We've been asked for a wrist-driven left hand prosthesis by a rehab clinic that fits people who have lost their fingers and part of the palm but can still bend the wrist. Many of them can't rely on charging anything, and the hand gets sweaty and is rinsed under a tap. We'd build about 40 a year, each fitted to one person. The clinic's workshop has hand tools, glue and not much else, so it must be able to replace what wears, and trim how the fingers close while the hand is on the arm. The wearer has to strap it on with the other hand alone.

The first fitting has a remaining palm 58 mm wide and 55 mm long from the wrist, a wrist 58 mm wide, and a forearm 64 mm wide by 55 mm deep where the hand will be strapped. That wrist moves at least 20 degrees each way and gives 3 N m without strain. I want a pinch of 4 N between thumb and index, and 2 kg carried by a handle. On the bench the closed hand should stand a 110 N pull on a bar in the fingers with the wrist blocked, and 60 N pushing the thumb tip backward. Keep it under 350 g worn, no more than 200 mm from wrist to fingertip, and no more than 130 mm up the forearm from the wrist.

Aim for €300 a hand in materials, bought parts and outside work. We're an ordinary small orthopaedic device firm: machine shop, sheet metal, printers, plastics and upholstery rooms, and the usual outside moulders, foundries, forges, platers and hardware dealers.

---

**What the wrist can give**

The only power is 3 N m over a limited swing. I rest the palm 15° back and close the hand over 30°, ending 15° forward, inside the wearer's 20° each way.

Five cords cross the wrist about 32 mm behind its axis. Full effort pulls them with 3000 / 32 = 94 N in all, or 19 N each. The 30° draw 14.8 to 17.5 mm of cord, depending on the digit. Half that lever would double the pull but draw only about 8 mm, half of what the digits need to close.

The other cases are the 2 kg handle, the 110 N proof pull and the 60 N push on the thumb tip. For 3 N m the stump pushes the palm cover with about 60 N at 50 mm from the wrist.

**Getting the pull to the fingertips**

| Choice | Taken | Alternative, and why it loses |
|---|---|---|
| Wrist to digits | One 0.8 mm braided cord per digit | Bars: one per joint means 14 bars and 28 more pins, and the digits can't shape themselves to an object |
| Cord's way | PTFE tube, 2 x 1.2 mm, ends flared | Bare plastic: at a friction of 0.25 and 220° of turning, e^(-0.25 x 3.84) passes 38%; PTFE at 0.08 passes 74% |
| Sharing the pull | Five separate adjusters | An equaliser adapts better, but thumb and index would no longer meet at a set place |
| Across the wrist | Sheet aluminium yoke | Printed yoke: overstressed in daily use, see below |
| Palm | Sintered nylon | Filament: supports would be trapped in its hollow and curved channels |
| Hard digit pieces | Printed | Injection moulding: a mould at an assumed €2,000 adds €50 a hand for one piece |

**Timing five digits**

Each cord leaves the palm at its own distance in front of its digit's axis, from 7.3 mm for the thumb to 13.8 mm for the index. Index and thumb therefore use up their cord just as their flats meet.

EPDM O-rings open the joints, one ring per joint in six sizes, so the joints close in a set order. The strongest asks for about 6 N of cord pull against the 19 N available. The rest, less friction in the tubes, is grip.

Each cord is knotted in a 5 mm square aluminium slider inside the cuff's rib. An M3 x 25 screw moves it over about 10 mm. A hex key reaches all five screws through the plug at the rib's lower end, so the fitter can trim the hand on the arm.

**Bridging the wrist without squeezing it**

The yoke's arms stand 63 mm apart, or 60 mm between their foam pads. In a full grip each pivot takes 47 N along the forearm and 30 N of the stump's push across it. The band is weakest about 17 mm behind the pivots and 20 mm below them, where it is 8 mm high and 2.5 mm thick. Taken as bending on edge alone, that gives (47 x 17 + 30 x 20) / (2.5 x 8² / 6) = 52 MPa, and the share that twists the band loads it harder: about 50° round the bow, 1,399 x cos 50° / (0.27 x 8 x 2.5²) = 67 MPa of shear, or 115 MPa as tension. That is past PETG's 50 MPa, but within the 500 MPa or so of 7075-T6 and its fatigue strength of about 160 MPa. The proof pull puts more on each pivot, (4 x 62 - 110) / 2 = 69 N along the forearm; the yoke's stress under it must be worked out before release. Cutting it from sheet, then bending and rolling it, also wastes far less metal than milling such a thin bow from a block.

The yoke's tail stands in a pocket in the cuff, which takes the cords' thrust. Four M3 screws hold it there. At the wrist, 5 mm binding posts tighten on their own barrels, so the joint stays free. Nylon washers take the side thrust.

**A socket the wearer can close with one hand**

The socket is 64 mm wide and 64 mm long, and about 60 mm wide inside its foam. The palm cover slides under a 4 mm bridge, which takes the stump's push, so its two screws only keep it in place. Each strap is sewn at one end and folds back on the outside at the other, with a tab to pull. Foam covers the yoke's middle with its screws, the pivots and the rest stop.

**Fourteen joints on one pattern**

Every joint is a tongue in a fork with 0.3 mm each side. The five base joints have 4 mm stainless pins, the others 3 mm. Snap-on shells keep the pins in.

The thumb has a tall heel as its open stop. The 60 N push acts 57 mm from the base pin, and the stop's middle lies about 9 mm from it: 60 x 57 / 9 = 380 N on about 41 mm², or 9 MPa.

**Pieces and how they are made**

| Pieces | Material | Process, and what it asks of the shape |
|---|---|---|
| Cuff, tensioner block, end plug | PETG | Filament print; the cuff stands upright on its foot |
| 14 digit cores, palm cover | PETG | Filament print; flat faces to print on, core pin holes drilled |
| 14 digit shells, 2 plates | PETG | Fine filament print; shells on their sides, so that layers run along the snap cheeks |
| Palm shell | PA12 | Sintered and tumbled; holes let the powder out, and each channel is open at its bend |
| Yoke | 7075-T6, 2.5 mm | Laser-cut, bent, rolled, drilled, tumbled, anodised; 10 mm inside the arms' bends is tight for T6, so a trial bend must stay free of cracks, or the radius grows |
| Sliders | 6061-T6 | Sawn from square bar, drilled, tapped |
| Pads, liner, wrist guard | Foam | Cut from sheet; the guard's tongue is set hot over a form |
| Palm grip | NBR | Cut from sheet |
| 5 fingertips | NBR | Pressed in small two-part moulds; one shape serves four fingers |
| Display disc, 96 x 3 mm, loose | Acrylic | Laser-cut |

Pins, dowels, screws, inserts, binding posts, washers, O-rings, PTFE tube, cord and tape are bought.

**Building and repairing it**

1. Knot each cord in its slider, then fit the inserts, tensioners, end plug and yoke to the cuff.
2. Build each digit aside and pin it to the palm, middle finger first, because its pin goes in through the index tongue. Snap on the remaining shells.
3. Fit the palm cover, the palm grip and the two plates, then join palm and yoke.
4. Thread the cords through the hand, tie them at the fingertips and adjust them.
5. Add the cuff liner and straps.

For repair, the shells come off with a fingernail and free the pins and elastics. A slack knot is retied at the tip. For a new cord, the end plug, the five screws and the tensioner block come out below, and the cord's slider follows.

**Check against the brief**

| Target | Verdict |
|---|---|
| Palm 58 x 55 mm, wrist 58 mm | Met: about 60 mm clear width, socket 64 mm long |
| Forearm 64 x 55 mm | Met: 66 mm wide inside the foam, 56 mm deep at the yoke's pad |
| Wrist swing within 20° each way | Met: 15° each way |
| 4 N pinch | To be tested; estimated at 4.5 N for 3 N m if the other three fingers touch nothing |
| 2 kg on a handle | To be tested; estimated at 2 N m of wrist effort with the fingers hooked |
| 110 N proof pull | To be tested; estimated at 62 N a cord |
| 60 N on the thumb tip | To be tested; 9 MPa on the stop |
| Under 350 g | Met by estimate: 260 g aimed at, and 87 + 112 + 4 x 19 + 17 = 292 g summed by group; to be weighed |
| 200 mm to the fingertip | Met: 96 + 85 = 181 mm |
| 130 mm up the forearm | Met: 113 mm |
| 40 a year | Met: printing, sheet work and two small rubber moulds suit it; only the first fitting is drawn, and each wearer needs a resized one |
| No charging | Met: no electrics |
| Sweat and rinsing | To be tested; stainless pins and screws, anodised yoke. The bare aluminium sliders may seize on their screws and need anodising, the foam must be closed-cell, and the palm's hollow needs a drain hole |
| Trim on the arm | Met: five screws reached from outside |
| Repair with hand tools | Met for pins, elastics and cords; tips and pads are reglued, and the index comes off before the middle knuckle's pin. Open for the PTFE tubes: the clinic needs a hot form to flare new ones |
| One-handed strapping | To be tested |
| €300 | Not costed; served by printing without hard-plastic moulds, a sheet yoke and bought pins and O-rings; all pieces and outside work must be priced before release |

These weak spots stay open, and the clinic has yet to say whether the first three suit its wearers:

- There is no grip lock, so the wearer must hold the wrist bent, and a 110 N pull on a worn hand slips free.
- Friction alone holds about 0.5 kg; heavier things need a handle.
- When thumb and index meet, the other tips stand 3 to 5 mm off the palm, so they don't hold thin objects.
- Pushed backward, a half-bent finger loads its cord before its stop, and a knot may slip; if it does on a pull test, it needs a crimped sleeve.
- The elastics' life is untested; they must be cycled at their full stretch to set when to replace them.

design.py (build123d, millimetres) builds the pieces and their assembly, and ends with product, the parts list, where each made piece names the folder of its shop programs. Its other words: bodies: what moves as one, the first standing still; joins: how the copies of a body hold; joints: a tree, each at 0 in the pose drawn; holds_by: the pair that keeps a setting, or hand, or load; stops: copies that meet at the end of a range; couples: gears, screws, belts and cables; springs: their two ends; cables: drawn only; order: each copy with the way it comes from, and how far; show: about six seconds of the product at work; in_place: wound, tied or threaded where it sits; yearly: how many are made in a year; spec: the ratings, loads, sizes and flows of such a product; drives: what moves each axis; tools: tool points with their payload. Part 1 of 2:

FILE: design.py
"""Wrist-driven left hand prosthesis: bending the wrist draws five cords that close the digits, and elastics open them."""

import functools
import math
from collections import namedtuple
from copy import deepcopy

from build123d import *


# Fits of printed pieces
GLUE = 0.1
PLAY = 0.3
LEAD_IN = 0.3
INSERT_D, INSERT_L, INSERT_HOLE, SCREW_L = 4, 5.7, 6.5, 8  # M3 heat-set inserts
SCREW_HOLE, HEAD_D, SINK_D = 3.4, 6.72, 7.2  # ISO 10642 M3

# Display disc: the hand is worn, and stands on its cuff only for display; unstrapped it tips backward past about 6 degrees
DISC_D, DISC_T = 96, 3

# Cuff: its bore is an oval of a flat back arc and two side arcs; angles count from the back
BACK_R, SIDE_R, BACK_ARC = 44.3, 30.3, 25
CUFF_H, CUFF_ARC = 83, 146  # open on the palm side
WALL_FOOT, WALL_PEAK = 2.6, 1.8
PEAK_H, PEAK_FOOT, PEAK_TOP, MOUTH_H = 109, 23, 9.5, 107.3
RIB_Y, RIB_START = -43.5, 16.5
RIB_SECTION = [(24.5, -25.8), (20.6, -32, 8), (16.3, RIB_Y, 7)]
RIB_NECK = [(27, 72.5), (19.5, 76.5), (12.3, 82), (9.8, 89), (11, 99), (7.5, 110)]
WINDOW = [(7.5, 6, 1.5), (9, 15.3, 5), (27.5, 15.3, 2), (28, 6, 3)]
OPENINGS = [
    [(43, 75), (48, 79), (64, 78.7), (65, 69.5)],
    [(42, 70.7), (62, 65.5), (43, 56)],
    [(46, 52), (69, 61.5), (73, 54), (58, 40.5)],
    [(34, 44), (45, 46.7), (55, 37.5), (45, 30.3), (38, 31.3)],
    [(41, 21.5), (54, 30), (67, 28), (55, 17.5)],
    [(34, 16), (58, 13.7), (37, 8.5)],
    [(70, 69.7), (69.5, 79), (84, 79), (90, 74)],
    [(75, 58), (72, 66.5), (89, 70.5), (96, 62), (82, 55)],
    [(61, 34), (74, 47.5), (88, 42), (84, 31)],
    [(64, 21), (74, 28), (93, 26), (82, 20.3)],
    [(63, 7.8), (64, 15), (92, 17.7), (95, 7.5)],
    [(79, 50.3), (93, 44.5), (110, 50), (100, 58.7)],
    [(90, 79), (101, 65), (120, 69), (120, 75), (104, 79)],
    [(103, 61.5), (120, 65.3), (120, 49)],
    [(93, 41.3), (89, 30.3), (104, 26), (120, 33), (120, 43), (110, 46.5)],
    [(97, 20.5), (100, 7.5), (120, 7.5), (120, 29)],
]
STRAP_W, STRAP_T, STRAP_ARC, STRAP_AT = 25, 1.5, 131, (24, 61)
SLOT_L, SLOT_W = 27, 3  # for 25 mm tape
PAD_T, LINER_ARC, LINER_H = 3, 124, 80
LINER_AT = (CUFF_H - LINER_H) / 2

# Tensioners, on an arc inside the rib
TENSION_R, TENSION_STEP = 50.8, 6.5
BLOCK_AT, BLOCK_H, BLOCK_FLOOR, BLOCK_T, BLOCK_ARC = 24.5, 28, 4, 7.4, 17.5
PLUG_H, BARB, BARB_AT, BARB_ARC, KEY_HOLE = 4.8, 0.6, 2.4, 5, 3.4
SLIDER, SLIDER_L, SLIDER_AT, SLIDER_THREAD, SLIDER_BORE = 5, 26, 37.5, 18, 20
SLIDER_WAY = (TENSION_R, SLIDER + 2 * PLAY, 16.4)
KNOT_D, KNOT_AT, EYE_D = 2.4, 22.8, 1.2
NECK_R, NECK_T, NECK_ARC, NECK_FROM, NECK_TO = 53, 2.4, 9.6, 68, 80
THROAT_ARC, THROAT_STEP, BELL_R, BELL_ARC = 3.6, 1.5, 6, 54  # the cords leave the peak through a bell mouth

# Yoke and wrist
WRIST_Z, WRIST_REST, WRIST_TRAVEL = 116, 15, 30  # at rest the palm leans back on the yoke's crown
YOKE_T, YOKE_R, YOKE_FOOT, CROWN_Z, CROWN_W = 2.5, 20, 90, 118.7, 18
YOKE_HEEL, TAIL_W, TAIL_TOP = 70, 38, 87  # its tail reaches down behind the rib
YOKE_TOP = [(CROWN_W / 2, CROWN_Z, 2), (15.5, 108.5, 6), (34, 99.5, 12)]  # along the flat band, from its middle
YOKE_BOTTOM = [(39, YOKE_FOOT, 12), (16, 96.5, 3), (TAIL_W / 2, TAIL_TOP, 6), (TAIL_W / 2, YOKE_HEEL, 2)]
ARM_X, ARM_W, ARM_END_R, ARM_BENDS, ARM_BEND_R = 34, 10, 4.7, (101, 109), 10
ARM_BACK, ARM_FRONT, ARM_ROOT, ARM_ROOT_R = 4, 8, 97.8, 2
YOKE_SCREWS = [(0, 102), (0, 92), (-17, 77), (17, 77)]  # angle from the cuff's back, and height
POCKET_WALL, POCKET_H = 2.5, 1.8
GUARD_W, GUARD_FOOT, GUARD_R, GUARD_ARC = 22, 105, 28.5, 36
YOKE_PAD = [(11.6, GUARD_FOOT), (11.6, 114, 0.8), (15, 108.5, 6), (25, 103, 2), (25, 93.2, 2), (17, 95.5, 1), (20.6, TAIL_TOP, 4), (20.6, 66.5, 2)]
POST_D, POST_L, POST_SINK, POST_KEY, POST_THREAD = 5, 6.35, 7, 2.5, 4  # binding posts of 1/4 inch
POST_HEAD, POST_HEAD_H, POST_SCREW_L = 9.5, 1.2, 4
POST_SEAT, POST_RUNNING = 5.1, 5.25
PIVOT_PAD_T = 1.5  # the arms leave 63 for the wrist, and 60 between their pads
WASHER_D, WASHER_T, WASHER_SEAT = 10, 0.5, 0.2
EAR_X, EAR_T, EAR_R, EAR_BOSS_R = ARM_X + WASHER_T, 3, 8, 7.7  # the post's barrel is longer than arm, washer and ear, so the joint stays free
EAR_BEVEL = 0.8  # inside each ear's end, where the arm is cranked outward

# Palm, from the wrist axis: rows of z, little-finger side, thumb side, back, widest line, front
PALM_ROWS = [
    (-14, -36, 37, -26, -2, 24), (-9, -36, 37, -26, -2, 24), (8, -35.7, 37.3, -29, -2, 26.5), (14, -34.7, 43, -29.6, -3, 26.7),
    (20, -34.5, 52, -30, -4, 25.7), (28, -36, 55, -30, -5, 23.8), (38, -38.5, 51.8, -29.3, -6, 21.3),
    (50, -40.5, 46.5, -27.8, -7, 18.4), (64, -42, 44.2, -25.6, -8, 15), (82, -41.5, 45, -23, -10, 10.3), (91, -40, 43.5, -22, -11, 4.5), (101, -36, 37, -21, -11, -1),
]
PALM_FULL, PALM_FRONT_FULL, PALM_WALL, INNER_WALL = 3.6, 4.3, 2, 1.4
PALM_CORNER = [(50, 74), (45.5, 81), (43.5, 90.5, 7), (35, 92.5), (35, 100), (50, 100)]
PALM_ARCH = [(30.5, -12), (29, 1, 4), (13, 10, 12)]
FRONT_RIM = 16
PALM_SIDE = [(-40, 9), (-24, 2.5), (-4, -6.9), (EAR_R, 0), (12, 12, 6), (20, FRONT_RIM), (40, FRONT_RIM)]
SOCKET_W, SOCKET_L, SOCKET_END_R, CEILING_R, FLOOR_R = 64, 64, 18, 16, 14  # for a stump up to 60 wide and 60 long; sized to each wearer
CEILING_Y, CEILING_SLOPE, FLOOR_Y, FLOOR_SLOPE = -26.2, 5, 24, 12
HOLLOW = [(35, 17), (56, 17), (46, 75), (37, 85), (0, 82), (0, 78), (-18.5, 76), (-17, 65), (-46, 59), (-46, 40), (-30, 40), (-26, 55), (26, 55), (35, 40)]
BACK_POWDER_AT = (-23, -21.5, 59.3)  # under the back plate
COVER_W, COVER_T, COVER_SEAT, COVER_END = 34, 3, 61, 81
COVER_SCREWS, COVER_GRIP, SCREW_WAY, POWDER_HOLE = [(-11, 71), (11, 71)], 2.8, 7.5, 7
PALM_STRAP_W, PALM_STRAP_AT, STRAP_GAP, STRAP_BAR = 20, 31.5, 2.2, 5
STRAP_BAR_X = COVER_W / 2 + STRAP_GAP
BRIDGE_T, BRIDGE_FROM, BRIDGE_LAND, PALM_GRIP_T = 4, 44, 8, 1.5
BRIDGE = [(23, BRIDGE_FROM, 3), (23, 66, 10), (21, 80, 5), (-20.5, 80, 4), (-20.5, 71, 3), (-37, 70, 4), (-37, 56, 6), (-25, BRIDGE_FROM, 4)]
BACK_PAD_T, BACK_PAD_FROM, BACK_PAD_TO, BACK_PAD_SIDE, BACK_PAD_NOTCH = 2, 13, 45, 25, 26
BAR_X, BAR_Z, BAR_HOLE_Y, BAR_PITCH, BAR_MOUTH = 3, 18, -29, 8.4, 39
BAR_ROWS = [(15, 20.5, -27.5), (16.2, 22.6, -32), (18, 23.3, -33.8), (20, 23.3, -33.9), (22, 22.6, -32.2), (24, 21.6, -30.4), (26, 20, -28.6)]
PLATE_T, PLATE_EDGE, THUMB_PLATE_LEAN = 1.8, 0.8, 20
BACK_PLATE = [
    (21.5, 53.8), (11, 50.8), (-0.5, 49.7), (-9.5, 46.6), (-16.4, 40), (-22.2, 32), (-27, 29.4), (-31, 32),
    (-34.2, 44), (-36.6, 57), (-38, 65), (-38.2, 69.5), (-35.3, 75), (-32, 81.3), (-27.5, 82.5), (-22.5, 83.3),
    (-18, 86.5), (-14.3, 90), (-7.5, 89.7), (-1, 90.8), (5, 94), (12, 93.3), (19.5, 94), (24.3, 96.2),
    (27.8, 97.5), (31, 96), (34.6, 93), (39.5, 90.4), (42, 85.3), (41.2, 75), (37.8, 67), (31, 59.8),
]
THUMB_PLATE = [
    (-3.6, 35), (-1, 41.8), (5.4, 45), (14.3, 46.2), (23.2, 49.6), (30.8, 55.2), (35.8, 59), (39.1, 56.8), (41.7, 49), (46, 40),
    (47.6, 32), (44.8, 24.6), (38.6, 20.4), (31.6, 19.8), (25.6, 22.4), (19.8, 26), (14.1, 26.8), (6.3, 25), (-0.3, 27.8),
]
PLATE_PEG_D, PLATE_GLUE, PLATE_RIM_Y = 4, 0.15, -19.2
PEG_HOLE, PEG_SLOT_L, PEG_REACH = PLATE_PEG_D + 2 * GLUE, 5, 10
BACK_PEGS, THUMB_PEGS = [(-18.5, -24.8, 50), (13, -23.3, 62)], [(10.3, -27, 35), (44, -23, 28)]

# Digit joints: z runs along the digit and y toward its palm side
DRUM_Y, HUB_GAP, DRUM_LIP = 4, 0.4, 3.4  # a hub's back lies DRUM_Y behind the digit's axis, so its pin lies in front of it, far from the open stop
PIN_SEAT, PIN_RUNNING, PIN_SINTERED = 0.1, 0.15, 0.25  # play of the dowel pins, which the shells' cheeks keep in
TROUGH_WALL, HOOK_LIP = 0.8, 0.45
BAND = {1.5: 1.3, 1.8: 1.6}  # an O-ring's cord, and its thickness when stretched
# Pin, width of the tongue, radii of the hub and of its cord groove, open and closed stops, lean of the fork's back and bevel of its front;
# then the elastic's posts: diameter, height of the neck, and distances behind and ahead of the pin
Hinge = namedtuple("Hinge", "pin tongue hub groove open close horn bevel hook neck behind ahead")
KNUCKLE = Hinge(pin=4, tongue=8, hub=5.8, groove=4.6, open=0, close=75, horn=15, bevel=37.5, hook=2.8, neck=1.7, behind=4.2, ahead=18.5)
MIDDLE_JOINT = Hinge(pin=3, tongue=7.6, hub=4.8, groove=4, open=10, close=80, horn=0, bevel=40, hook=2.4, neck=1.7, behind=9, ahead=7.6)
END_JOINT = Hinge(pin=3, tongue=7.6, hub=4.8, groove=4, open=30, close=75, horn=0, bevel=35, hook=3, neck=1.4, behind=4.6, ahead=7.6)
THUMB_KNUCKLE = KNUCKLE._replace(groove=3.6, close=98, bevel=45, ahead=23.5)
THUMB_JOINT = END_JOINT._replace(groove=3.3, open=0, close=45, bevel=15)
# The elastics are EPDM O-rings (bore, cord), from each digit's base out. Their grades set the order of closing
FINGER_RINGS = ((15, 1.5), (10, 1.8), (9, 1.5))
RINGS = {"little": ((13.2, 1.8), (12, 1.5), FINGER_RINGS[-1]), "thumb": ((16, 1.8), FINGER_RINGS[-1])}
CORD_D, CORD_SLOT = 0.8, 2.2
# PTFE tubes line the cords' ways in palm and cores; each end is flared to a trumpet
SLEEVE_D, SLEEVE_BORE, FLARE_R, FLARE_ARC, FLARE_CORNER = 2, 1.2, 3, 50, 1.2  # a cord turns about FLARE_CORNER inside the trumpet
CHANNEL_D, CONDUIT_D, CORD_BEND, CLEAN_OUT, MOUTH_D = 2.4, 6, 12, 4, 4.2
LINER_Y, LINER_PLAY, JOINT_MOUTH, BASE_MOUTH = 4.6, 0.1, 6.5, 18  # a core's tube: in front of the axis, and its ends from the pins
KNUCKLE_FLOOR = 7.7  # from a digit's first pin to the palm
# How far in front of its digit's axis each cord leaves the palm. This lever times the digit: index and thumb take
# so much cord that they meet only when the other three fingers have come down to the palm
PALM_MOUTHS = {"little": 10, "ring": 8.6, "middle": 9, "index": 13.8, "thumb": 7.3}
CORD_TURNS = {"little": (-30.5, -19.2, 52), "ring": (-11.5, -22.5, 61), "middle": (5, -22.5, 62), "index": (22, -22.5, 62), "thumb": (38, -21, 37)}
ANCHOR_D, ANCHOR_AT = 2, (4.4, 8.6)
SWING_W, SWING_KNEE, SWING_RISE, LITTLE_RISE = 23, 9.5, 5, 20
RIDGE_H, NOSE_L, NOSE_H, NOSE_WAY = 9.6, 5.5, 8.2, 7  # the black block in each knuckle's notch
THUMB_SIDE, THUMB_BACK, THUMB_CORNER, THUMB_FOOTING = 10.2, 11, 3, 2  # the thumb's recess in the palm, and the extra wall under its tongue

# Digit segments: rows of z, half width and height of the core's back
PROXIMAL_L, MIDDLE_L, END_L, TIP_L = 36, 22, 13, 14
THUMB_L = 37
DIGIT_FULL, BELLY_FULL, BELLY, PAD_Y = 3.7, 3.1, 8.6, 7.8
PROXIMAL_ROWS = [(-8, 7.9, 7.5), (0, 8.2, 7.7), (8, 8.3, 7.8), (17, 7.8, 7.7), (26, 7.2, 7.5), (34, 7.1, 7.4), (43, 7.1, 7.4)]
MIDDLE_ROWS = [(-8, 7.4, 7.4), (0, 7.6, 7.5), (7, 7.7, 7.6), (14, 7.3, 7.5), (21, 7.1, 7.3), (29, 7.1, 7.3)]
END_ROWS = [(-8, 7.4, 7.3), (0, 7.6, 7.25), (7, 7.7, 7), (14, 7.5, 6.5)]
THUMB_ROWS = [*PROXIMAL_ROWS[:3], (17, 8.4, 7.7), (26, 8.7, 7.5), (35, 8.9, 7.3), (44, 8.9, 7.3)]
THUMB_END_ROWS = [(z, w + 1.8, h) for z, w, h in END_ROWS]
STUB_W, STUB_H = 7.7, 7.5
HEEL_W, HEEL_H, HEEL_L = 14.4, 9.8, 3.2  # the thumb's tall open stop
SHELL_T, SHELL_BACK, SHELL_PLAY, TAB_W, TAB_L = 1.2, 1.7, 0.1, 6, 2.5
CLIP, CLIP_Y, CLIP_W, CLIP_L = 0.55, 1, 2.4, 4
# Shells: lower edge of the back plate, its rear and far outlines (from their pins), and the lengths of cheek and bridge
TAB = [(12, -13), (7.8, -8, 6), (6, -3.2, 4), (TAB_W / 2, -1.8, 1), (TAB_W / 2, TAB_L, 1.5)]
NOSE = [(12, -12), (7.8, -6.5, 6), (6, -1.8, 4), (2.6, 1.5, 3)]
PROXIMAL_SHELL = dict(edge=-6.4, rear=[(12, -2), (5.5, -4.7, 1), (4.3, -4.7), (4.3, 6, 0.6)], far=TAB, cheek=(-6.8, 20), bridge=(6.5, 14.5))
THUMB_NOSE = [(12, -16), (6.8, -2.3, 1), (4.3, 0, 1), (4.1, TAB_L, 1.2)]
THUMB_SHELL = dict(edge=-4.6, rear=[(12, HEEL_L + PLAY)], far=THUMB_NOSE, cheek=(-6, 14.5), bridge=(4.5, 11))
MIDDLE_SHELL = dict(edge=-5.7, rear=[(12, -1), (4.5, -1.5), (3.4, -0.8), (3.4, 3, 1.2)], far=NOSE, cheek=(-6, 14.5), bridge=(3.5, 10))
END_SHELL = dict(edge=-4.6, rear=[(12, -1.5), (6.6, -1, 2), (3.4, 3, 3)], far=[(12, 0)], cheek=(-6, 12.8), bridge=(1, 10))
THUMB_END_SHELL = dict(END_SHELL, rear=[(12, 0.8), (8.6, 0.8, 0.4), (7.2, -1.8, 0.5), (4.7, 0.3, 0.8), (4.5, TAB_L + 0.5, 1.4)])
TIP_LEAN = 2
PINCH_FLAT = Pos(0, 2, 11.5) * Rot(-10, 0, 0)  # the flat on a fingertip, with its z outward
PINCH_SQUEEZE = 0.2
TIP_PEG = (7, 5, 6)

# Knuckles on the palm, and the bend of each joint at rest
PALM = Pos(0, 0, WRIST_Z) * Rot(WRIST_REST, 0, 0)
INDEX_KNUCKLE, INDEX_TO_MIDDLE = Pos(28.5, -10, 96.5) * Rot(0, -4.5, 0), 23.6
KNUCKLES = {
    "little": Pos(-33.5, -8.5, 74.5) * Rot(0, -10, 0) * Rot(-9, 0, 2),
    "ring": Pos(-15.1, -9.4, 88.5) * Rot(0, -7.5, 0),
    "middle": INDEX_KNUCKLE * Pos(-INDEX_TO_MIDDLE, 0, 0),
    "index": INDEX_KNUCKLE,
    "thumb": Pos(44, 8, 27.3) * Rot(0, -11, 8.5) * Rot(-134, 0, 180),
}
# The bends at rest: each digit's weakest joint hangs on the cord, and its others lie on their open stops
REST = {
    "little": (KNUCKLE.open, 38, END_JOINT.open),
    "ring": (38, MIDDLE_JOINT.open, END_JOINT.open),
    "middle": (40, MIDDLE_JOINT.open, END_JOINT.open),
    "index": (40, MIDDLE_JOINT.open, END_JOINT.open),
    "thumb": (THUMB_KNUCKLE.open, 5),
}
LAST_TO_CLOSE = {"little": 0, "ring": 1, "middle": 1, "index": 1, "thumb": 0}  # the joint with the strongest elastic for its lever, counted from the base
FINGERS = [name for name in KNUCKLES if name != "thumb"]

FAR = 80
BOTTOM = (Align.CENTER, Align.CENTER, Align.MIN)
TOP = (Align.CENTER, Align.CENTER, Align.MAX)
ALONG_X = (0, 90, 0)
CUFF = Pos(0, 0, DISC_T)
TIP = Pos(0, 0, END_L + GLUE)
CEILING = Plane((0, CEILING_Y, 0), (1, 0, 0), (0, -1, 0)).rotated((-CEILING_SLOPE, 0, 0))
FLOOR = Plane((0, FLOOR_Y, 0), (1, 0, 0), (0, -1, 0)).rotated((FLOOR_SLOPE, 0, 0))


def sin(angle):
    return math.sin(math.radians(angle))


def cos(angle):
    return math.cos(math.radians(angle))


def tan(angle):
    return math.tan(math.radians(angle))


def outline(corners, radius=0):
    """A polygon; a corner's third number is its radius."""
    with BuildSketch() as sketch:
        Polygon(*[c[:2] for c in corners], align=None)
        for c in corners:
            if r := c[2] if len(c) > 2 else radius:
                fillet(sketch.vertices().sort_by_distance((*c[:2], 0))[0], r)
    return sketch.sketch


def both_sides(half):
    return [*half, *[(-c[0], *c[1:]) for c in reversed(half)]]


def bow(z, x0, x1, mid, y, full):
    """Half a superellipse at height z, from (x1, mid) over y to (x0, mid)."""
    points = []
    for angle in range(0, 181, 15):
        r = (abs(cos(angle)) ** full + abs(sin(angle)) ** full) ** (-1 / full)
        points.append(((x0 + x1) / 2 + (x1 - x0) / 2 * r * cos(angle), mid + (y - mid) * r * sin(angle), z))
    way = Vector(0, (y - mid) * math.radians(15), 0)
    return Edge.make_spline(points, [way, -way], parameters=list(range(len(points))), scale=False)


def section(z, x0, x1, back, mid, front, full, front_full=None):
    return Wire([bow(z, x0, x1, mid, back, full), bow(z, x0, x1, mid, front, front_full or full)])


def even(rows, count=20):
    """Rows at even steps, on curves through the given ones that never overshoot them."""
    steps = [math.hypot(b[0] - a[0], max(abs(v - u) for u, v in zip(a[1:], b[1:]))) for a, b in zip(rows, rows[1:])]
    rates = [[(v - u) / h for u, v in zip(a, b)] for a, b, h in zip(rows, rows[1:], steps)]
    slopes = [rates[0], *([2 * p * q / (p + q) if p * q > 0 else 0 for p, q in zip(a, b)] for a, b in zip(rates, rates[1:])), rates[-1]]
    out = []
    for i in range(count):
        s, k = i * sum(steps) / (count - 1), 0
        while k < len(steps) - 1 and s > steps[k]:
            s, k = s - steps[k], k + 1
        t, h = s / steps[k], steps[k]
        out.append([(1 + 2 * t) * (1 - t) ** 2 * a + t * (1 - t) ** 2 * h * p + t * t * (3 - 2 * t) * b + t * t * (t - 1) * h * q for a, b, p, q in zip(rows[k], rows[k + 1], slopes[k], slopes[k + 1])])
    return out


def legs(corners):
    """The straight legs of a cord's way, whose corners are rounded to CORD_BEND."""
    corners = [Vector(c) for c in corners]
    ways = [(b - a).normalized() for a, b in zip(corners, corners[1:])]
    cuts = [0, *(CORD_BEND * tan(a.get_angle(b) / 2) for a, b in zip(ways, ways[1:])), 0]
    return [(corners[k] + way * cuts[k], corners[k + 1] - way * cuts[k + 1], way) for k, way in enumerate(ways)]


def tube(corners, d):
    runs = legs(corners)
    with BuildPart() as part:
        with BuildLine() as path:
            for k, (start, end, way) in enumerate(runs):
                Line(start, end)
                if k + 1 < len(runs):
                    TangentArc(end, runs[k + 1][0], tangent=way)
        with BuildSketch(Plane(runs[0][0], z_dir=runs[0][2])):
            Circle(d / 2)
        sweep(path=path.wire())
    return part.part


def bore(d, length):
    """A hole along X through a piece of that width, with a lead-in at each end."""
    r, x = d / 2, length / 2
    with BuildPart() as part:
        with BuildSketch():
            add(outline(both_sides([(x + 1, 0), (x + 1, r + LEAD_IN), (x, r + LEAD_IN), (x - LEAD_IN, r)])))
        revolve(axis=Axis.X)
    return part.part


def countersink(depth):
    """Room for a countersunk M3 screw whose head lies at z = 0."""
    rim = (SINK_D - HEAD_D) / 2
    with BuildPart() as part:
        with BuildSketch(Plane.XZ):
            add(outline([(0, 3), (SINK_D / 2, 3), (SINK_D / 2, rim), (SCREW_HOLE / 2, (SCREW_HOLE - HEAD_D) / 2), (SCREW_HOLE / 2, -depth), (0, -depth)]))
        revolve(axis=Axis.Z)
    return part.part


def rolled(flat, radius, thickness):
    """A blank rolled about Z to that mean radius, with its x = 0 toward -y; its edges stay square to the sheet."""
    box, steps = flat.bounding_box(), [k / 8 for k in range(9)]
    hoops = []
    for reach in ((radius - thickness) * math.cos(max(box.max.X, -box.min.X) / radius), radius + thickness):
        edges = [[(reach * math.tan(p.X / radius), -reach, p.Y) for p in e.positions(steps)] for e in flat.face().outer_wire().order_edges()]
        hoops.append(Wire([Edge.make_spline(points, parameters=steps) for points in edges]))
    with BuildPart() as part:
        Cylinder(radius + thickness / 2, box.max.Y + 1, align=BOTTOM)
        Cylinder(radius - thickness / 2, box.max.Y + 1, align=BOTTOM, mode=Mode.SUBTRACT)
        add(Solid.make_loft(hoops, ruled=True), mode=Mode.INTERSECT)
    return part.part


# ---- Cuff

BACK_CENTRE = (BACK_R - SIDE_R) * cos(BACK_ARC)
SIDE_CENTRE = (BACK_R - SIDE_R) * sin(BACK_ARC)
BORE_Y = BACK_CENTRE - BACK_R
BACK = Pos(0, BACK_CENTRE, 0)
TAIL_ARC, POCKET_ARC = (math.degrees((TAIL_W / 2 + more) / (BACK_R - YOKE_T / 2)) for more in (GLUE, GLUE + POCKET_WALL))
POCKET_FLOOR = YOKE_HEEL - DISC_T
POCKET_FOOT = POCKET_FLOOR - POCKET_WALL - POCKET_H / 2
NOTCH_ARC, NOTCH_AT = POCKET_ARC + 1, POCKET_FOOT - LINER_AT - 0.6


def arc_of(angle):
    """Centre and radius of the bore's arc at that angle."""
    angle -= 360 * (angle > 180)
    if BACK_ARC < abs(angle) < 180 - BACK_ARC:
        return math.copysign(SIDE_CENTRE, angle), 0, SIDE_R
    return 0, math.copysign(BACK_CENTRE, 90 - abs(angle)), BACK_R


def oval(angle, out=0):
    x, y, r = arc_of(angle)
    return x + (r + out) * sin(angle), y - (r + out) * cos(angle)


def oval_band(inner, outer, arc):
    """The strip between two offsets of the bore, out to that angle on each side."""
    breaks = [-arc, -BACK_ARC, BACK_ARC, arc]
    with BuildSketch() as sketch:
        with BuildLine():
            for out in (inner, outer):
                for a, b in zip(breaks, breaks[1:]):
                    ThreePointArc(oval(a, out), oval((a + b) / 2, out), oval(b, out))
            for a in (-arc, arc):
                Line(oval(a, inner), oval(a, outer))
        make_face()
    return sketch.sketch


def rib_way(radius, thickness, arc):
    """A section of the way inside the rib, concentric with the cuff's back."""
    with BuildSketch() as sketch:
        with BuildLine():
            ends = [CenterArc((0, BACK_CENTRE), radius + side * thickness / 2, -90 - arc, 2 * arc) for side in (-1, 1)]
            for t in (0, 1):
                Line(ends[0] @ t, ends[1] @ t)
        make_face()
    return sketch.sketch


def opening(corners, side):
    """A radial opening through the cuff's wall, from corners of (angle, height)."""
    middle = side * (min(c[0] for c in corners) + max(c[0] for c in corners)) / 2
    x, y, r = arc_of(middle)
    with BuildPart() as part:
        for reach in (r - 2, r + 5):
            with BuildSketch(Plane((x, y, 0), (cos(middle), sin(middle), 0), (sin(middle), -cos(middle), 0)).offset(reach)):
                add(outline([(reach * tan(side * c[0] - middle), *c[1:]) for c in corners], 1.1))
        loft(ruled=True)
    return part.part


def tensioner(k):
    """The place of tensioner k, counted from the little finger's."""
    return BACK * Rot(0, 0, (k - 2) * TENSION_STEP) * Pos(0, -TENSION_R, 0)


def on_bore(angle, z):
    """A place on the bore behind the rib, with its z toward the arm."""
    return BACK * Rot(0, 0, angle) * Pos(0, -BACK_R, z) * Rot(-90, 0, 0)


def yoke_pocket():
    with BuildPart() as pocket:
        for z, high in ((POCKET_FOOT, -0.2), (POCKET_FOOT + POCKET_H + 0.2, POCKET_H), (CUFF_H - 1, POCKET_H)):
            with BuildSketch(Plane.XY.offset(z)):
                add(rib_way(BACK_R + (1 - high) / 2, 1 + high, POCKET_ARC))
        loft(ruled=True)
        with Locations((0, 0, POCKET_FLOOR)):
            Box(2 * BACK_R * sin(TAIL_ARC), 2 * FAR, FAR, align=BOTTOM, mode=Mode.SUBTRACT)
    return pocket.part


def cuff_rib():
    with BuildPart() as rib:
        with BuildSketch(Plane.XY.offset(RIB_START)):
            add(outline(both_sides(RIB_SECTION)))
        extrude(amount=MOUTH_H - RIB_START)
        # Toward the peak the rib narrows to a neck with bevelled edges
        for y, inset in ((-20, -1), (RIB_Y + 1.3, 0), (RIB_Y - 0.7, 1.6)):
            with BuildSketch(Plane.XZ.offset(-y)):
                with BuildLine():
                    neck = Spline(*[(x - inset, z - inset / 2) for x, z in RIB_NECK])
                    Polyline(neck @ 1, (0, (neck @ 1).Y), (0, 0), ((neck @ 0).X + 4, 0), neck @ 0)
                make_face()
                mirror(about=Plane.YZ)
        loft(ruled=True, mode=Mode.INTERSECT)
        with BuildSketch(Plane.YZ):
            add(outline([(0, RIB_START - 1), (RIB_Y + 1.8, RIB_START - 1), (RIB_Y - 1, RIB_START + 1.8), (RIB_Y - 1, MOUTH_H - 2), (RIB_Y + 2, MOUTH_H + 1), (0, MOUTH_H + 1)]))
        extrude(amount=FAR, both=True, mode=Mode.INTERSECT)
        extrude(oval_band(-8, 0.5, 90), amount=PEAK_H, dir=(0, 0, 1), mode=Mode.SUBTRACT)
    return rib.part


def bell(angle):
    """Height and section of the cords' way where its mouth has turned so far toward the hand and to both sides."""
    flare = BELL_R * (1 - cos(angle))
    return MOUTH_H - BELL_R * (sin(BELL_ARC) - sin(angle)), (NECK_R - flare / 2, NECK_T + flare, THROAT_ARC + math.degrees(flare / NECK_R))


def make_cuff():
    with BuildPart() as cuff:
        for z, wall in ((0, WALL_FOOT), (PEAK_H, WALL_PEAK)):
            with BuildSketch(Plane.XY.offset(z)):
                add(oval_band(0, wall, CUFF_ARC))
        loft(ruled=True)
        # The peak, with a horn at each side of the cords' mouth
        with BuildSketch(Plane.XZ):
            add(outline(both_sides([(45, -1), (45, CUFF_H), (PEAK_FOOT, CUFF_H, 6), (PEAK_TOP - 0.5, PEAK_H + 0.3, 1), (PEAK_TOP - 3, MOUTH_H)])))
        extrude(amount=FAR, both=True, mode=Mode.INTERSECT)
        with Locations((0, 0, CUFF_H)):
            Box(2 * FAR, FAR, FAR, align=(Align.CENTER, Align.MIN, Align.MIN), mode=Mode.SUBTRACT)
        add(cuff_rib())
        add([opening(corners, side) for corners in (WINDOW, *OPENINGS) for side in (1, -1)], mode=Mode.SUBTRACT)
        # Strap slots
        for angle in (STRAP_ARC, -STRAP_ARC):
            with BuildSketch(Plane((*oval(angle), 0), (cos(angle), sin(angle), 0), (sin(angle), -cos(angle), 0))):
                with Locations(*[(0, z) for z in STRAP_AT]):
                    RectangleRounded(SLOT_W, SLOT_L, 0.8)
            extrude(amount=5, both=True, mode=Mode.SUBTRACT)
        # The block's seat with its shoulder, the sliders' chamber and the cords' way to the mouth
        with BuildSketch(Plane.XY.offset(RIB_START)):
            add(rib_way(TENSION_R, BLOCK_T + PLAY, BLOCK_ARC + 0.2))
        extrude(amount=BLOCK_AT + BLOCK_H - RIB_START, mode=Mode.SUBTRACT)
        with BuildSketch(Plane.XY.offset(RIB_START + BARB_AT - GLUE)):
            add(rib_way(TENSION_R + BLOCK_T / 2, 2 * BARB + 0.2, BARB_ARC + 0.5))
        extrude(amount=PLUG_H - BARB_AT + 2 * GLUE, mode=Mode.SUBTRACT)
        neck = [(BLOCK_AT + BLOCK_H, SLIDER_WAY), (NECK_FROM, SLIDER_WAY), (NECK_TO, (NECK_R, NECK_T, NECK_ARC)), bell(0)]
        mouth = [bell(BELL_ARC * k / 5) for k in range(6)]
        for ways in (neck, mouth):
            for z, way in ways:
                with BuildSketch(Plane.XY.offset(z)):
                    add(rib_way(*way))
            loft(ruled=ways is neck, mode=Mode.SUBTRACT)
        # A pocket that keys the yoke's tail and takes the cords' thrust, and the yoke's inserts
        add(yoke_pocket())
        with Locations(*[CUFF.inverse() * on_bore(*spot) * Pos(0, 0, 1) for spot in YOKE_SCREWS]):
            Cylinder(INSERT_D / 2, INSERT_HOLE + 1, align=TOP, mode=Mode.SUBTRACT)
    return cuff.part


def make_cuff_liner():
    with BuildPart() as liner:
        with BuildSketch():
            add(oval_band(-PAD_T - GLUE, -GLUE, LINER_ARC))
        extrude(amount=LINER_H)
        with BuildSketch(Plane.XY.offset(NOTCH_AT)):
            add(rib_way(BACK_R, 4 * PAD_T, NOTCH_ARC))
        extrude(amount=LINER_H, mode=Mode.SUBTRACT)
    return liner.part


def make_strap():
    """Hook-and-loop tape, smooth on the skin. Both ends go out through their slots and fold back on the outside:
    one is sewn down, and the wearer pulls the other tight by its tab and presses it on top."""
    skin, run, sewn, tail = (k * STRAP_T - GLUE for k in (-1, 0, 1, 2))
    wall, over = WALL_FOOT, WALL_FOOT + STRAP_T
    near, far, rim, turn = STRAP_ARC - 0.3, STRAP_ARC + 2.5, CUFF_ARC + 1, 180 - BACK_ARC
    tab = [(357 - turn, sewn), (363 - rim, over + 2), (361.5 - rim, over + 2 + STRAP_T), (355.5 - turn, tail)]
    rims = [
        [(near, skin), (turn, skin), (360 - turn, skin), (360 - near, skin), (360 - near, over), (359 - rim, over), (360 - turn, sewn), *tab, (turn, tail), (rim, over), (near, over)],
        [(far, run), (turn, run), (turn, sewn), (rim, wall), (far, wall)],
        [(360 - far, run), (361.5 - turn, run), (360.5 - rim, wall), (360 - far, wall)],
    ]
    with BuildPart() as strap:
        with BuildSketch():
            for corners, mode in zip(rims, (Mode.ADD, Mode.SUBTRACT, Mode.SUBTRACT)):
                with BuildLine():
                    for a, b in zip(corners, corners[1:] + corners[:1]):
                        if a[1] == b[1]:
                            ThreePointArc(oval(*a), oval((a[0] + b[0]) / 2, a[1]), oval(*b))
                        else:
                            Line(oval(*a), oval(*b))
                make_face(mode=mode)
        extrude(amount=STRAP_W / 2, both=True)
    return strap.part


def make_tensioner_block():
    """Slides up into the rib until it meets the shoulder, where the cords' pull keeps it."""
    with BuildPart() as block:
        with BuildSketch():
            add(rib_way(TENSION_R, BLOCK_T, BLOCK_ARC))
        extrude(amount=BLOCK_H)
        chamfer(block.edges().group_by(Axis.Z)[-1].filter_by(GeomType.LINE), LEAD_IN)
        with BuildSketch(Plane.XY.offset(BLOCK_FLOOR)):
            add(rib_way(*SLIDER_WAY))
        extrude(amount=BLOCK_H, mode=Mode.SUBTRACT)
        with Locations(*[tensioner(k) for k in range(5)]):
            Cylinder(SCREW_HOLE / 2, BLOCK_FLOOR, align=BOTTOM, mode=Mode.SUBTRACT)
    return block.part


def make_end_plug():
    """Snaps into the rib's lower end behind the screws' heads, which a hex key reaches through it; a blade in its notch lifts the wall off the barb."""
    back = TENSION_R + BLOCK_T / 2
    with BuildPart() as plug:
        with BuildSketch():
            add(rib_way(TENSION_R, BLOCK_T, BLOCK_ARC))
        extrude(amount=PLUG_H)
        chamfer(plug.edges().group_by(Axis.Z)[-1], LEAD_IN)
        for z, out in ((BARB_AT, BARB), (BARB_AT + 0.4, BARB), (PLUG_H - 0.5, 0.05)):
            with BuildSketch(Plane.XY.offset(z)):
                add(rib_way(back - 0.5 + out / 2, 1 + out, BARB_ARC))
        loft(ruled=True)
        with Locations((0, BACK_CENTRE - back, 0)):
            Box(4, 1.6, 1.5, align=BOTTOM, mode=Mode.SUBTRACT)
        with Locations(*[tensioner(k) for k in range(5)]):
            Cylinder(KEY_HOLE / 2, PLUG_H, align=BOTTOM, mode=Mode.SUBTRACT)
    return plug.part


def make_tensioner_slider():
    """Square, so that its screw draws it without turning it; the cord's knot lies in the cross hole."""
    with BuildPart() as slider:
        Box(SLIDER, SLIDER, SLIDER_L, align=BOTTOM)
        Cylinder(1.5, SLIDER_THREAD, align=BOTTOM, mode=Mode.SUBTRACT)
        Cylinder(1.25, SLIDER_BORE, align=BOTTOM, mode=Mode.SUBTRACT)
        with Locations((0, 0, SLIDER_BORE)):
            Cone(1.25, 0, 1.25 / tan(59), align=BOTTOM, mode=Mode.SUBTRACT)
        with Locations((0, 0, KNOT_AT)):
            Cylinder(KNOT_D / 2, SLIDER, rotation=ALONG_X, mode=Mode.SUBTRACT)
            Cylinder(EYE_D / 2, SLIDER_L, align=BOTTOM, mode=Mode.SUBTRACT)
    return slider.part


def make_display_disc():
    with BuildPart() as disc:
        Cylinder(DISC_D / 2, DISC_T, align=BOTTOM)
    return disc.part


# ---- Yoke

# Its band follows the cuff's back, and then turns on a tighter roll to lie flat at the arms
YOKE_REACH = BACK_R - YOKE_R - YOKE_T
YOKE_ARC = math.degrees(math.acos((BACK_CENTRE + ARM_BACK) / YOKE_REACH))
YOKE_BACK_L = math.radians(YOKE_ARC) * (BACK_R - YOKE_T / 2)
YOKE_SIDE_L = math.radians(90 - YOKE_ARC) * (YOKE_R + YOKE_T / 2)
YOKE_X = YOKE_REACH * sin(YOKE_ARC) + YOKE_R + YOKE_T
YOKE_PAD_R = BACK_R - YOKE_T - GLUE - PAD_T


def yoke_screw(spot):
    return on_bore(*spot) * Pos(0, 0, YOKE_T)


def arm_corners(pivot, top):
    """An arm seen from the side, from where the band's roll ends."""
    root, back, front = pivot - ARM_BACK, pivot - ARM_W / 2, pivot + ARM_W / 2
    return [
        (root, ARM_ROOT), (root + 1.5 * ARM_ROOT_R, ARM_ROOT, ARM_ROOT_R), (back, top - 7, 8), (back, top, ARM_END_R),
        (front, top, ARM_END_R), (front, top - 7, 8), (pivot + ARM_FRONT, YOKE_FOOT, 4),
    ]


def yoke_flat(arm_top):
    """The blank."""
    return outline(both_sides([*YOKE_TOP, *arm_corners(YOKE_BACK_L + YOKE_SIDE_L + ARM_BACK, arm_top), *YOKE_BOTTOM]))


def yoke_arm():
    foot, knee = ARM_BENDS
    top, inner, outer = WRIST_Z + ARM_W / 2, ARM_BEND_R, ARM_BEND_R + YOKE_T
    rise = YOKE_T / 2 * math.tan(math.atan((YOKE_X - ARM_X) / (knee - foot)) / 2)
    with BuildPart() as arm:
        with BuildSketch(Plane.XZ):
            add(outline([
                (YOKE_X, YOKE_FOOT), (YOKE_X, foot + rise, outer), (ARM_X, knee + rise, inner), (ARM_X, top),
                (ARM_X - YOKE_T, top), (ARM_X - YOKE_T, knee - rise, outer), (YOKE_X - YOKE_T, foot - rise, inner), (YOKE_X - YOKE_T, YOKE_FOOT),
            ]))
        extrude(amount=ARM_W, both=True)
        with BuildSketch(Plane.YZ):
            add(outline([*arm_corners(0, top), (-ARM_BACK, YOKE_FOOT)]))
        extrude(amount=FAR, both=True, mode=Mode.INTERSECT)
        with Locations(Pos(ARM_X - YOKE_T, 0, WRIST_Z) * Rot(0, -90, 0)):
            CounterSinkHole(POST_SEAT / 2, POST_SINK / 2, YOKE_T + 1, 90)
    return arm.part


def make_yoke():
    """High-strength sheet aluminium: as a print of this outline it would yield under the cords' pull."""
    length = YOKE_BACK_L + YOKE_SIDE_L
    band = outline(both_sides([*YOKE_TOP, (length, ARM_ROOT), (length, YOKE_FOOT), *YOKE_BOTTOM]))
    back = band & Rectangle(2 * YOKE_BACK_L, 4 * FAR)
    flank = (Pos(YOKE_SIDE_L / 2 - length, 0) * band) & Rectangle(YOKE_SIDE_L, 4 * FAR)
    with BuildPart() as yoke:
        add(yoke_arm())
        with Locations(Pos(YOKE_REACH * sin(YOKE_ARC), -ARM_BACK) * Rot(0, 0, (90 + YOKE_ARC) / 2)):
            add(rolled(flank, YOKE_R + YOKE_T / 2, YOKE_T))
        mirror(about=Plane.YZ)
        add(BACK * rolled(back, BACK_R - YOKE_T / 2, YOKE_T))
        with Locations(*[yoke_screw(spot) for spot in YOKE_SCREWS]):
            add(countersink(YOKE_T + 1), mode=Mode.SUBTRACT)
    return yoke.part


def yoke_pad_flat():
    return outline(both_sides(YOKE_PAD))


def make_yoke_pad():
    """Covers the yoke and its screws, where each grasp presses the cuff onto the arm."""
    return rolled(yoke_pad_flat(), YOKE_PAD_R + PAD_T / 2, PAD_T)


def make_wrist_guard():
    """A foam tongue on the crown, curved about the wrist's axis: the palm's rim passes over it, so no skin gets into the rest stop."""
    with BuildPart() as guard:
        with BuildSketch() as strip:
            with Locations((0, PAD_T / 2 - GUARD_R)):
                Rectangle(GUARD_W, PAD_T)
        revolve(axis=Axis((0, 0, 0), (-1, 0, 0)), revolution_arc=GUARD_ARC)
        extrude(strip.sketch, amount=GUARD_FOOT - WRIST_Z)
    return guard.part


def make_pivot_pad():
    """Covers an arm's end and the post's head, over the wrist bone."""
    with BuildPart() as pad:
        Cylinder(ARM_W / 2, PIVOT_PAD_T, align=BOTTOM)
    return pad.part


# ---- Digits

def core_body(rows):
    return Solid.make_loft([section(z, -w, w, -h, 0, BELLY, DIGIT_FULL, BELLY_FULL) for z, w, h in rows])


def saddle(rows, out, back):
    """The core's back on straight flanks, grown by out at the sides and by back on top."""
    hoops = []
    for z, w, h in rows:
        x, y = w + out, BELLY + out
        hoops.append(Wire([bow(z, -x, x, 0, -h - back, DIGIT_FULL), *Wire.make_polygon([(-x, 0, z), (-x, y, z), (x, y, z), (x, 0, z)], close=False).edges()]))
    return Solid.make_loft(hoops)


def on_pin(hinge):
    """From a digit's axis to a joint's pin."""
    return Pos(0, hinge.hub - DRUM_Y, 0)


def bent(hinge, angle):
    return on_pin(hinge) * Rot(-angle, 0, 0) * on_pin(hinge).inverse()


def trough(hinge):
    return hinge.tongue - 2 * TROUGH_WALL


def hook(hinge):
    """The post of an elastic, standing on the trough's floor."""
    r, top = hinge.hook / 2, DRUM_Y + hinge.neck
    with BuildPart() as post:
        with BuildSketch():
            add(outline([(0, 0.2 - DRUM_Y), (r, 0.2 - DRUM_Y), (r, -top), (r + HOOK_LIP, -top - 0.5), (r + HOOK_LIP, -top - 1.1), (0, -top - 1.1)]))
        revolve(axis=Axis.Y)
    return post.part


FLARE_L = FLARE_R * sin(FLARE_ARC)


def flare_line(d):
    """The curve of a trumpet whose mouth is at y = 0, starting from that diameter."""
    centre = SLEEVE_BORE / 2 + FLARE_R
    return Edge.make_circle(centre - d / 2, Plane((centre, -FLARE_L, 0)), 180 - FLARE_ARC, 180)


def trumpet():
    """A PTFE tube's end, flared over a hot form."""
    inner, outer = flare_line(SLEEVE_BORE), flare_line(SLEEVE_D)
    with BuildPart() as end:
        with BuildSketch(Plane.XZ):
            with BuildLine():
                add([inner, outer])
                for t in (0, 1):
                    Line(inner @ t, outer @ t)
            make_face()
        revolve(axis=Axis.Z)
    return end.part


def trumpet_seat(beyond):
    """The rounded mouth that backs a trumpet, and the room beyond it."""
    seat = flare_line(SLEEVE_D + 2 * LINER_PLAY)
    rim, throat = seat @ 0, seat @ 1
    with BuildPart() as mouth:
        with BuildSketch(Plane.XZ):
            with BuildLine():
                add(seat)
                Polyline(rim, (MOUTH_D / 2, rim.Y + MOUTH_D / 2 - rim.X), (MOUTH_D / 2, beyond), (0, beyond + MOUTH_D / 2), (0, -FLARE_L), throat)
            make_face()
        revolve(axis=Axis.Z)
    return mouth.part


def liner_ends(start, length):
    """The places of a core's two trumpets, with their z outward."""
    return [Pos(0, LINER_Y, start) * Rot(180, 0, 0), Pos(0, LINER_Y, length - JOINT_MOUTH)]


def make_liner(start, length):
    """PTFE tube through a core: it goes in with its far end flared, and its near end is flared through the open fork."""
    with BuildPart() as liner:
        with BuildSketch(Plane((0, LINER_Y, start + FLARE_L))):
            Circle(SLEEVE_D / 2)
            Circle(SLEEVE_BORE / 2, mode=Mode.SUBTRACT)
        extrude(amount=length - JOINT_MOUTH - start - 2 * FLARE_L)
        with Locations(*liner_ends(start, length)):
            add(trumpet())
    return liner.part


def cord_slot(hinge, reach, width=CORD_SLOT):
    """The open slot in which a cord crosses a joint, about its pin."""
    with BuildPart() as slot:
        with BuildSketch():
            with Locations((0, LINER_Y + DRUM_Y - hinge.hub + 5)):
                SlotCenterToCenter(10, width, rotation=90)
        extrude(amount=reach, both=True)
        Cylinder(hinge.groove, hinge.tongue, rotation=ALONG_X, mode=Mode.SUBTRACT)
    return slot.part

@functools.cache
def fork_cut(hinge, width):
    """What is taken from a core's near end: all but two round cheeks, a bevel in front, and stop faces that lean back to carry the shell's prongs."""
    with BuildPart() as cut:
        with BuildSketch(Plane.YZ):
            add(outline([(-12, -12 * tan(hinge.horn)), (0, 0), (12, 12 * tan(hinge.bevel)), (12, -12), (-12, -12)]))
            Circle(hinge.hub, mode=Mode.SUBTRACT)
        extrude(amount=12, both=True)
        Cylinder(hinge.hub + HUB_GAP, hinge.tongue + 2 * PLAY, rotation=ALONG_X)
        Box(hinge.tongue + 2 * PLAY, 24, 12, align=TOP)
        # The elastic's trough; on each side of it the full height of the back is stop face
        with BuildSketch(Plane.XZ.offset(hinge.hub)):
            SlotCenterToCenter(2 * (hinge.ahead + PLAY), trough(hinge), rotation=90)
        extrude(amount=12 - hinge.hub)
        Box(trough(hinge), 12, 2 * DRUM_LIP, align=(Align.CENTER, Align.MAX, Align.CENTER))
        if hinge is KNUCKLE:
            with Locations((0, -hinge.hub, 0)):
                Box(hinge.tongue + 2 * PLAY, 6, 2 * NOSE_L, align=(Align.CENTER, Align.MAX, Align.CENTER))
        add(bore(hinge.pin + PIN_SEAT, width - LEAD_IN))
    return on_pin(hinge) * cut.part


@functools.cache
def tongue_cut(hinge, play, reach):
    """What is taken from a far end: all but a round tongue, whose back is a drum for the elastic."""
    with BuildPart() as cut:
        with BuildSketch(Plane.YZ):
            add(outline([(-12, 0), (0, 0), (12, -12 * tan(hinge.close - hinge.bevel)), (12, 12), (-12, 12)]))
        extrude(amount=12, both=True)
        Cylinder(hinge.hub, hinge.tongue, rotation=ALONG_X, mode=Mode.SUBTRACT)
        with GridLocations(hinge.tongue + 8, 0, 2, 1):
            Cylinder(hinge.hub + HUB_GAP, 8, rotation=ALONG_X)
            Box(8, 12, 8, rotation=(hinge.horn, 0, 0), align=(Align.CENTER, Align.MAX, Align.MIN))
        with BuildSketch(Plane.XZ.offset(hinge.hub)):
            SlotCenterToCenter(2 * (hinge.behind + PLAY), trough(hinge), rotation=90)
        extrude(amount=12 - hinge.hub)
        add(cord_slot(hinge, reach))
        add(bore(hinge.pin + play, hinge.tongue))
    return on_pin(hinge) * cut.part


def clips(rows, bridge, play=0):
    """A barb inside each cheek of a shell, or with play its groove in the core; a fingernail under the cheek frees it."""
    root, tip, ledge = rows[2][1] + 0.6, rows[2][1] - CLIP - play, CLIP_Y - play
    with BuildPart() as part:
        with BuildSketch(Plane.XY.offset(sum(bridge) / 2 - CLIP_L / 2 - 2 * play)):
            add(outline([(root, ledge), (tip, ledge), (tip, CLIP_Y + 0.4 + play), (root, CLIP_Y + CLIP_W + play)]))
            mirror(about=Plane.YZ)
        extrude(amount=CLIP_L + 4 * play, dir=(0, 0, 1))
    return part.part


def heel(start, end):
    """Raises the back on both sides of the thumb's first joint, so that a push on the thumb's tip is met far from the pin."""
    with BuildPart() as lug:
        with BuildSketch(Plane.XY.offset(start)):
            RectangleRounded(HEEL_W, HEEL_H, 2, align=(Align.CENTER, Align.MAX))
        extrude(amount=end - start)
    return lug.part


def forked_core(rows, bridge, hinge, mouth):
    with BuildPart() as core:
        add(core_body(rows))
        if hinge is THUMB_KNUCKLE:
            add(heel(-hinge.hub, HEEL_L))
        split(bisect_by=Plane.XZ.offset(-PAD_Y), keep=Keep.TOP)
        add(fork_cut(hinge, 2 * rows[1][1]), mode=Mode.SUBTRACT)
        add(on_pin(hinge) * cord_slot(hinge, mouth, MOUTH_D + 2 * LINER_PLAY), mode=Mode.SUBTRACT)
        add(clips(rows, bridge, SHELL_PLAY), mode=Mode.SUBTRACT)
        with Locations((0, 0, hinge.ahead)):
            add(hook(hinge))
    return core.part


def linking_core(rows, length, bridge, near, far, mouth):
    with BuildPart() as core:
        add(forked_core(rows, bridge, near, mouth))
        with Locations((0, 0, length)):
            add(tongue_cut(far, PIN_RUNNING, JOINT_MOUTH), mode=Mode.SUBTRACT)
        # The back runs on round the pin as far as the open stop, and fills the gap between two shells
        if far.open:
            stops = core.faces().filter_by(Plane.XY).filter_by_position(Axis.Z, length - GLUE, length + GLUE)
            revolve(stops, Axis((0, far.hub - DRUM_Y, length), (-1, 0, 0)), far.open)
        with Locations((0, 0, length - far.behind)):
            add(hook(far))
        with Locations((0, LINER_Y, mouth + FLARE_L)):
            Cylinder(SLEEVE_D / 2 + LINER_PLAY, length - JOINT_MOUTH - mouth - 2 * FLARE_L, align=BOTTOM, mode=Mode.SUBTRACT)
        with Locations(*liner_ends(mouth, length)):
            add(trumpet_seat(PLAY), mode=Mode.SUBTRACT)
    return core.part


def make_proximal_core():
    return linking_core(PROXIMAL_ROWS, PROXIMAL_L, PROXIMAL_SHELL["bridge"], KNUCKLE, MIDDLE_JOINT, BASE_MOUTH)


def make_thumb_core():
    return linking_core(THUMB_ROWS, THUMB_L, THUMB_SHELL["bridge"], THUMB_KNUCKLE, THUMB_JOINT, BASE_MOUTH)


def make_middle_core():
    return linking_core(MIDDLE_ROWS, MIDDLE_L, MIDDLE_SHELL["bridge"], MIDDLE_JOINT, END_JOINT, JOINT_MOUTH)


def last_core(rows, hinge):
    with BuildPart() as core:
        add(forked_core(rows, END_SHELL["bridge"], hinge, JOINT_MOUTH))
        split(bisect_by=Plane.XY.offset(END_L), keep=Keep.BOTTOM)
        with BuildSketch(Plane.XY.offset(END_L)):
            RectangleRounded(*TIP_PEG[:2], 1.5)
        extrude(amount=TIP_PEG[2])
        chamfer(core.edges().group_by(Axis.Z)[-1], 0.5)
        # The cord is looped round a glued dowel in this pocket
        with BuildSketch(Plane.XZ.offset(2.3 - ANCHOR_AT[0])):
            with Locations((0, ANCHOR_AT[1] - 1.6)):
                RectangleRounded(4, 8.6, 1.5)
        extrude(amount=-8, mode=Mode.SUBTRACT)
        with Locations((0, *ANCHOR_AT)):
            Cylinder((ANCHOR_D + GLUE) / 2, 24, rotation=ALONG_X, mode=Mode.SUBTRACT)
    return core.part


def make_end_core():
    return last_core(END_ROWS, END_JOINT)


def make_thumb_end_core():
    return last_core(THUMB_END_ROWS, THUMB_JOINT)


def shell(rows, length, edge, rear, far, cheek, bridge):
    """A back plate with two oval cheeks that cover the pin; its far end reaches into the next shell's notch."""
    with BuildPart() as part:
        add(saddle(rows, SHELL_PLAY + SHELL_T, SHELL_PLAY + SHELL_BACK))
        add(saddle([(rows[0][0] - 1, *rows[0][1:]), *rows[1:-1], (rows[-1][0] + 1, *rows[-1][1:])], SHELL_PLAY, SHELL_PLAY), mode=Mode.SUBTRACT)
        with BuildSketch(Plane.YZ):
            add(outline([(-12, -6), (edge, -6), (edge, bridge[0], 0.3), (0, bridge[0] - 3), (0, bridge[1] + 3), (edge, bridge[1], 0.3), (edge, length + 5), (-12, length + 5)]))
            with Locations((0.9, sum(cheek) / 2)):
                Ellipse(5.2, (cheek[1] - cheek[0]) / 2)
        extrude(amount=12, both=True, mode=Mode.INTERSECT)
        with BuildSketch(Plane.XZ.offset(-edge - 0.2)):
            Rectangle(30, 2 * FAR)
            half = [*reversed(rear), *[(c[0], length + c[1], *c[2:]) for c in far]]
            add(outline(both_sides(half)), mode=Mode.SUBTRACT)
        extrude(amount=8, mode=Mode.SUBTRACT)
        add(clips(rows, bridge))
    return part.part


def make_proximal_shell():
    return shell(PROXIMAL_ROWS, PROXIMAL_L, **PROXIMAL_SHELL)


def make_thumb_shell():
    return shell(THUMB_ROWS, THUMB_L, **THUMB_SHELL)


def make_middle_shell():
    return shell(MIDDLE_ROWS, MIDDLE_L, **MIDDLE_SHELL)


def make_end_shell():
    return shell(END_ROWS, END_L, **END_SHELL)


def make_thumb_end_shell():
    return shell(THUMB_END_ROWS, END_L, **THUMB_END_SHELL)


def rubber_tip(rows, flat):
    _, w, h = rows[-1]
    w, h = w + SHELL_T - 0.1, h + SHELL_BACK - 0.1
    hoops = []
    for angle in (0, 14, 28, 42, 56, 68, 80):
        f, lean = cos(angle) ** 0.75, TIP_LEAN * sin(angle) ** 2
        hoops.append(section(TIP_L * sin(angle) / sin(80), -w * f, w * f, -h * f + lean, lean, PAD_Y * f + lean, DIGIT_FULL - angle / 60, BELLY_FULL - angle / 100))
    with BuildPart() as tip:
        add(Solid.make_loft(hoops))
        split(bisect_by=Plane(flat), keep=Keep.BOTTOM)
        with BuildSketch():
            RectangleRounded(TIP_PEG[0] + GLUE, TIP_PEG[1] + GLUE, 1.5)
        extrude(amount=TIP_PEG[2] + GLUE, mode=Mode.SUBTRACT)
    return tip.part


def make_grip_tip():
    return rubber_tip(END_ROWS, PINCH_FLAT)


def make_thumb_tip():
    """Its flat lies square on the index finger's when the hand is closed."""
    thumb, index = (chain(name, CLOSED)[-1]["after"] * TIP for name in ("thumb", "index"))
    return rubber_tip(THUMB_END_ROWS, thumb.inverse() * index * PINCH_FLAT * Pos(0, 0, -PINCH_SQUEEZE) * Rot(180, 0, 0))


def make_elastic(hinge, ring, bend):
    """An O-ring, stretched from hook to hook over the tongue of a joint bent so far, about its pin."""
    thick = BAND[ring[1]]

    def loop(length):
        with BuildPart() as end:
            with BuildSketch(Plane.XZ.offset(hinge.hub)):
                SlotCenterToCenter(2 * abs(length), hinge.hook + 2 * thick, rotation=90)
                SlotCenterToCenter(2 * abs(length), hinge.hook, rotation=90, mode=Mode.SUBTRACT)
            extrude(amount=thick)
            split(bisect_by=Plane.XY, keep=Keep.TOP if length > 0 else Keep.BOTTOM)
        return end.part

    with BuildPart() as band:
        add(loop(-hinge.behind))
        if bend:
            with BuildSketch():
                with Locations((0, -hinge.hub - thick / 2)), GridLocations(hinge.hook + thick, 0, 2, 1):
                    Rectangle(thick, thick)
            revolve(axis=Axis((0, 0, 0), (-1, 0, 0)), revolution_arc=bend)
        add(loop(hinge.ahead), rotation=(-bend, 0, 0))
    return band.part


# ---- Palm

@functools.cache
def palm_body(wall=0):
    rows = [(z, x0 + wall, x1 - wall, back + wall, mid, front - wall) for z, x0, x1, back, mid, front in PALM_ROWS]
    return Solid.make_loft([section(*row, PALM_FULL, PALM_FRONT_FULL) for row in even(rows)])


def at(place, x, y, z):
    return (place * Pos(x, y, z)).position


def way(place, x, y, z):
    return at(place, x, y, z) - place.position


def cord_way(name):
    """Corners of a cord's channel: straight from the bar along the back wall, one bend, and straight to the palm side of its knuckle."""
    return [Vector(BAR_X + (list(KNUCKLES).index(name) - 2) * BAR_PITCH, BAR_HOLE_Y, BAR_Z), Vector(CORD_TURNS[name]), at(KNUCKLES[name], 0, PALM_MOUTHS[name], -KNUCKLE_FLOOR)]


def sleeve_ends(name):
    """The places of a sleeve's two trumpets, with their z outward."""
    (start, _, first), (_, end, last) = legs(cord_way(name))
    return [Plane(start, z_dir=-first).location, Plane(end, z_dir=last).location]


def make_sleeve(name):
    """PTFE tube that lines a channel; its ends are flared once it is in."""
    start, end = (at(place, 0, 0, -FLARE_L) for place in sleeve_ends(name))
    with BuildPart() as sleeve:
        add(tube([start, CORD_TURNS[name], end], SLEEVE_D))
        add(tube([start, CORD_TURNS[name], end], SLEEVE_BORE), mode=Mode.SUBTRACT)
        with Locations(*sleeve_ends(name)):
            add(trumpet())
    return sleeve.part


def clean_out(name, wall=0):
    """A channel's bend lies open under a white plate, so that a wire clears the powder from each straight leg."""
    (_, before, _), (after, _, _) = legs(cord_way(name))
    with BuildPart() as shaft:
        with BuildSketch(Plane((before + after) / 2, z_dir=(0, -1, 0)).offset(-wall)):
            Circle(CLEAN_OUT / 2 + wall)
        extrude(amount=12)
    return shaft.part


def cord_channel(name):
    with BuildPart() as channel:
        add(tube(cord_way(name), CHANNEL_D))
        with Locations(*sleeve_ends(name)):
            add(trumpet_seat(2))
        add(clean_out(name))
    return channel.part


def swing_room(left, right, back, floor=KNUCKLE_FLOOR, rise=SWING_RISE, corner=3, wall=0):
    """The room that a digit's base needs, in its knuckle's frame."""
    floor, knee = -floor - wall, SWING_KNEE
    with BuildPart() as room:
        with BuildSketch(Plane.YZ.offset(-left - wall)):
            add(outline([(-back - wall, floor), (knee, floor), (knee + 40, floor + 40 * tan(rise)), (knee + 40, 40), (-back - wall, 40)]))
        extrude(amount=left + right + 2 * wall)
        fillet([e for e in room.edges() if e.bounding_box().size.X < 1 and e.bounding_box().max.Z < 20], corner + wall)
    return room.part


def thumb_room(wall=0, footing=0):
    return KNUCKLES["thumb"] * swing_room(20, THUMB_SIDE, THUMB_BACK, KNUCKLE_FLOOR + footing, 90 - THUMB_KNUCKLE.close, THUMB_CORNER, wall)


def knuckle_nose():
    """The ridge's rounded end, which fills the notch of a finger's shell; the elastic passes under it."""
    with BuildPart() as nose:
        with BuildSketch(Plane.YZ):
            add(outline([(-DRUM_Y - PLAY, 0), (-RIDGE_H, 0), (-RIDGE_H, NOSE_L / 2, 6), (-NOSE_H, NOSE_L), (-DRUM_Y - PLAY, NOSE_L)]))
        extrude(amount=KNUCKLE.tongue / 2, both=True)
        Box(trough(KNUCKLE), 2 * NOSE_WAY, NOSE_L, align=BOTTOM, mode=Mode.SUBTRACT)
    return nose.part


def knuckle_stub(hinge):
    """A digit's first tongue; a finger's has a ridge, and the thumb's a heel."""
    length = KNUCKLE_FLOOR + PALM_WALL
    with BuildPart() as stub:
        add(core_body([(z, STUB_W, STUB_H) for z in (-20, 7)]))
        if hinge is KNUCKLE:
            Box(hinge.tongue, RIDGE_H, 2 * length, align=(Align.CENTER, Align.MAX, Align.CENTER))
        else:
            add(heel(-length, HEEL_L))
        with Locations((0, PAD_Y, -length)):
            Box(20, 20, 2 * length, align=(Align.CENTER, Align.MAX, Align.MIN), mode=Mode.INTERSECT)
        add(tongue_cut(hinge, PIN_SINTERED, KNUCKLE_FLOOR), mode=Mode.SUBTRACT)
        with Locations((0, 0, -hinge.behind)):
            add(hook(hinge))
    return stub.part


def on_floor(x, z):
    """A place on the cover's seat, with its z outward."""
    return FLOOR.location * Pos(x, z, 0) * Rot(180, 0, 0)
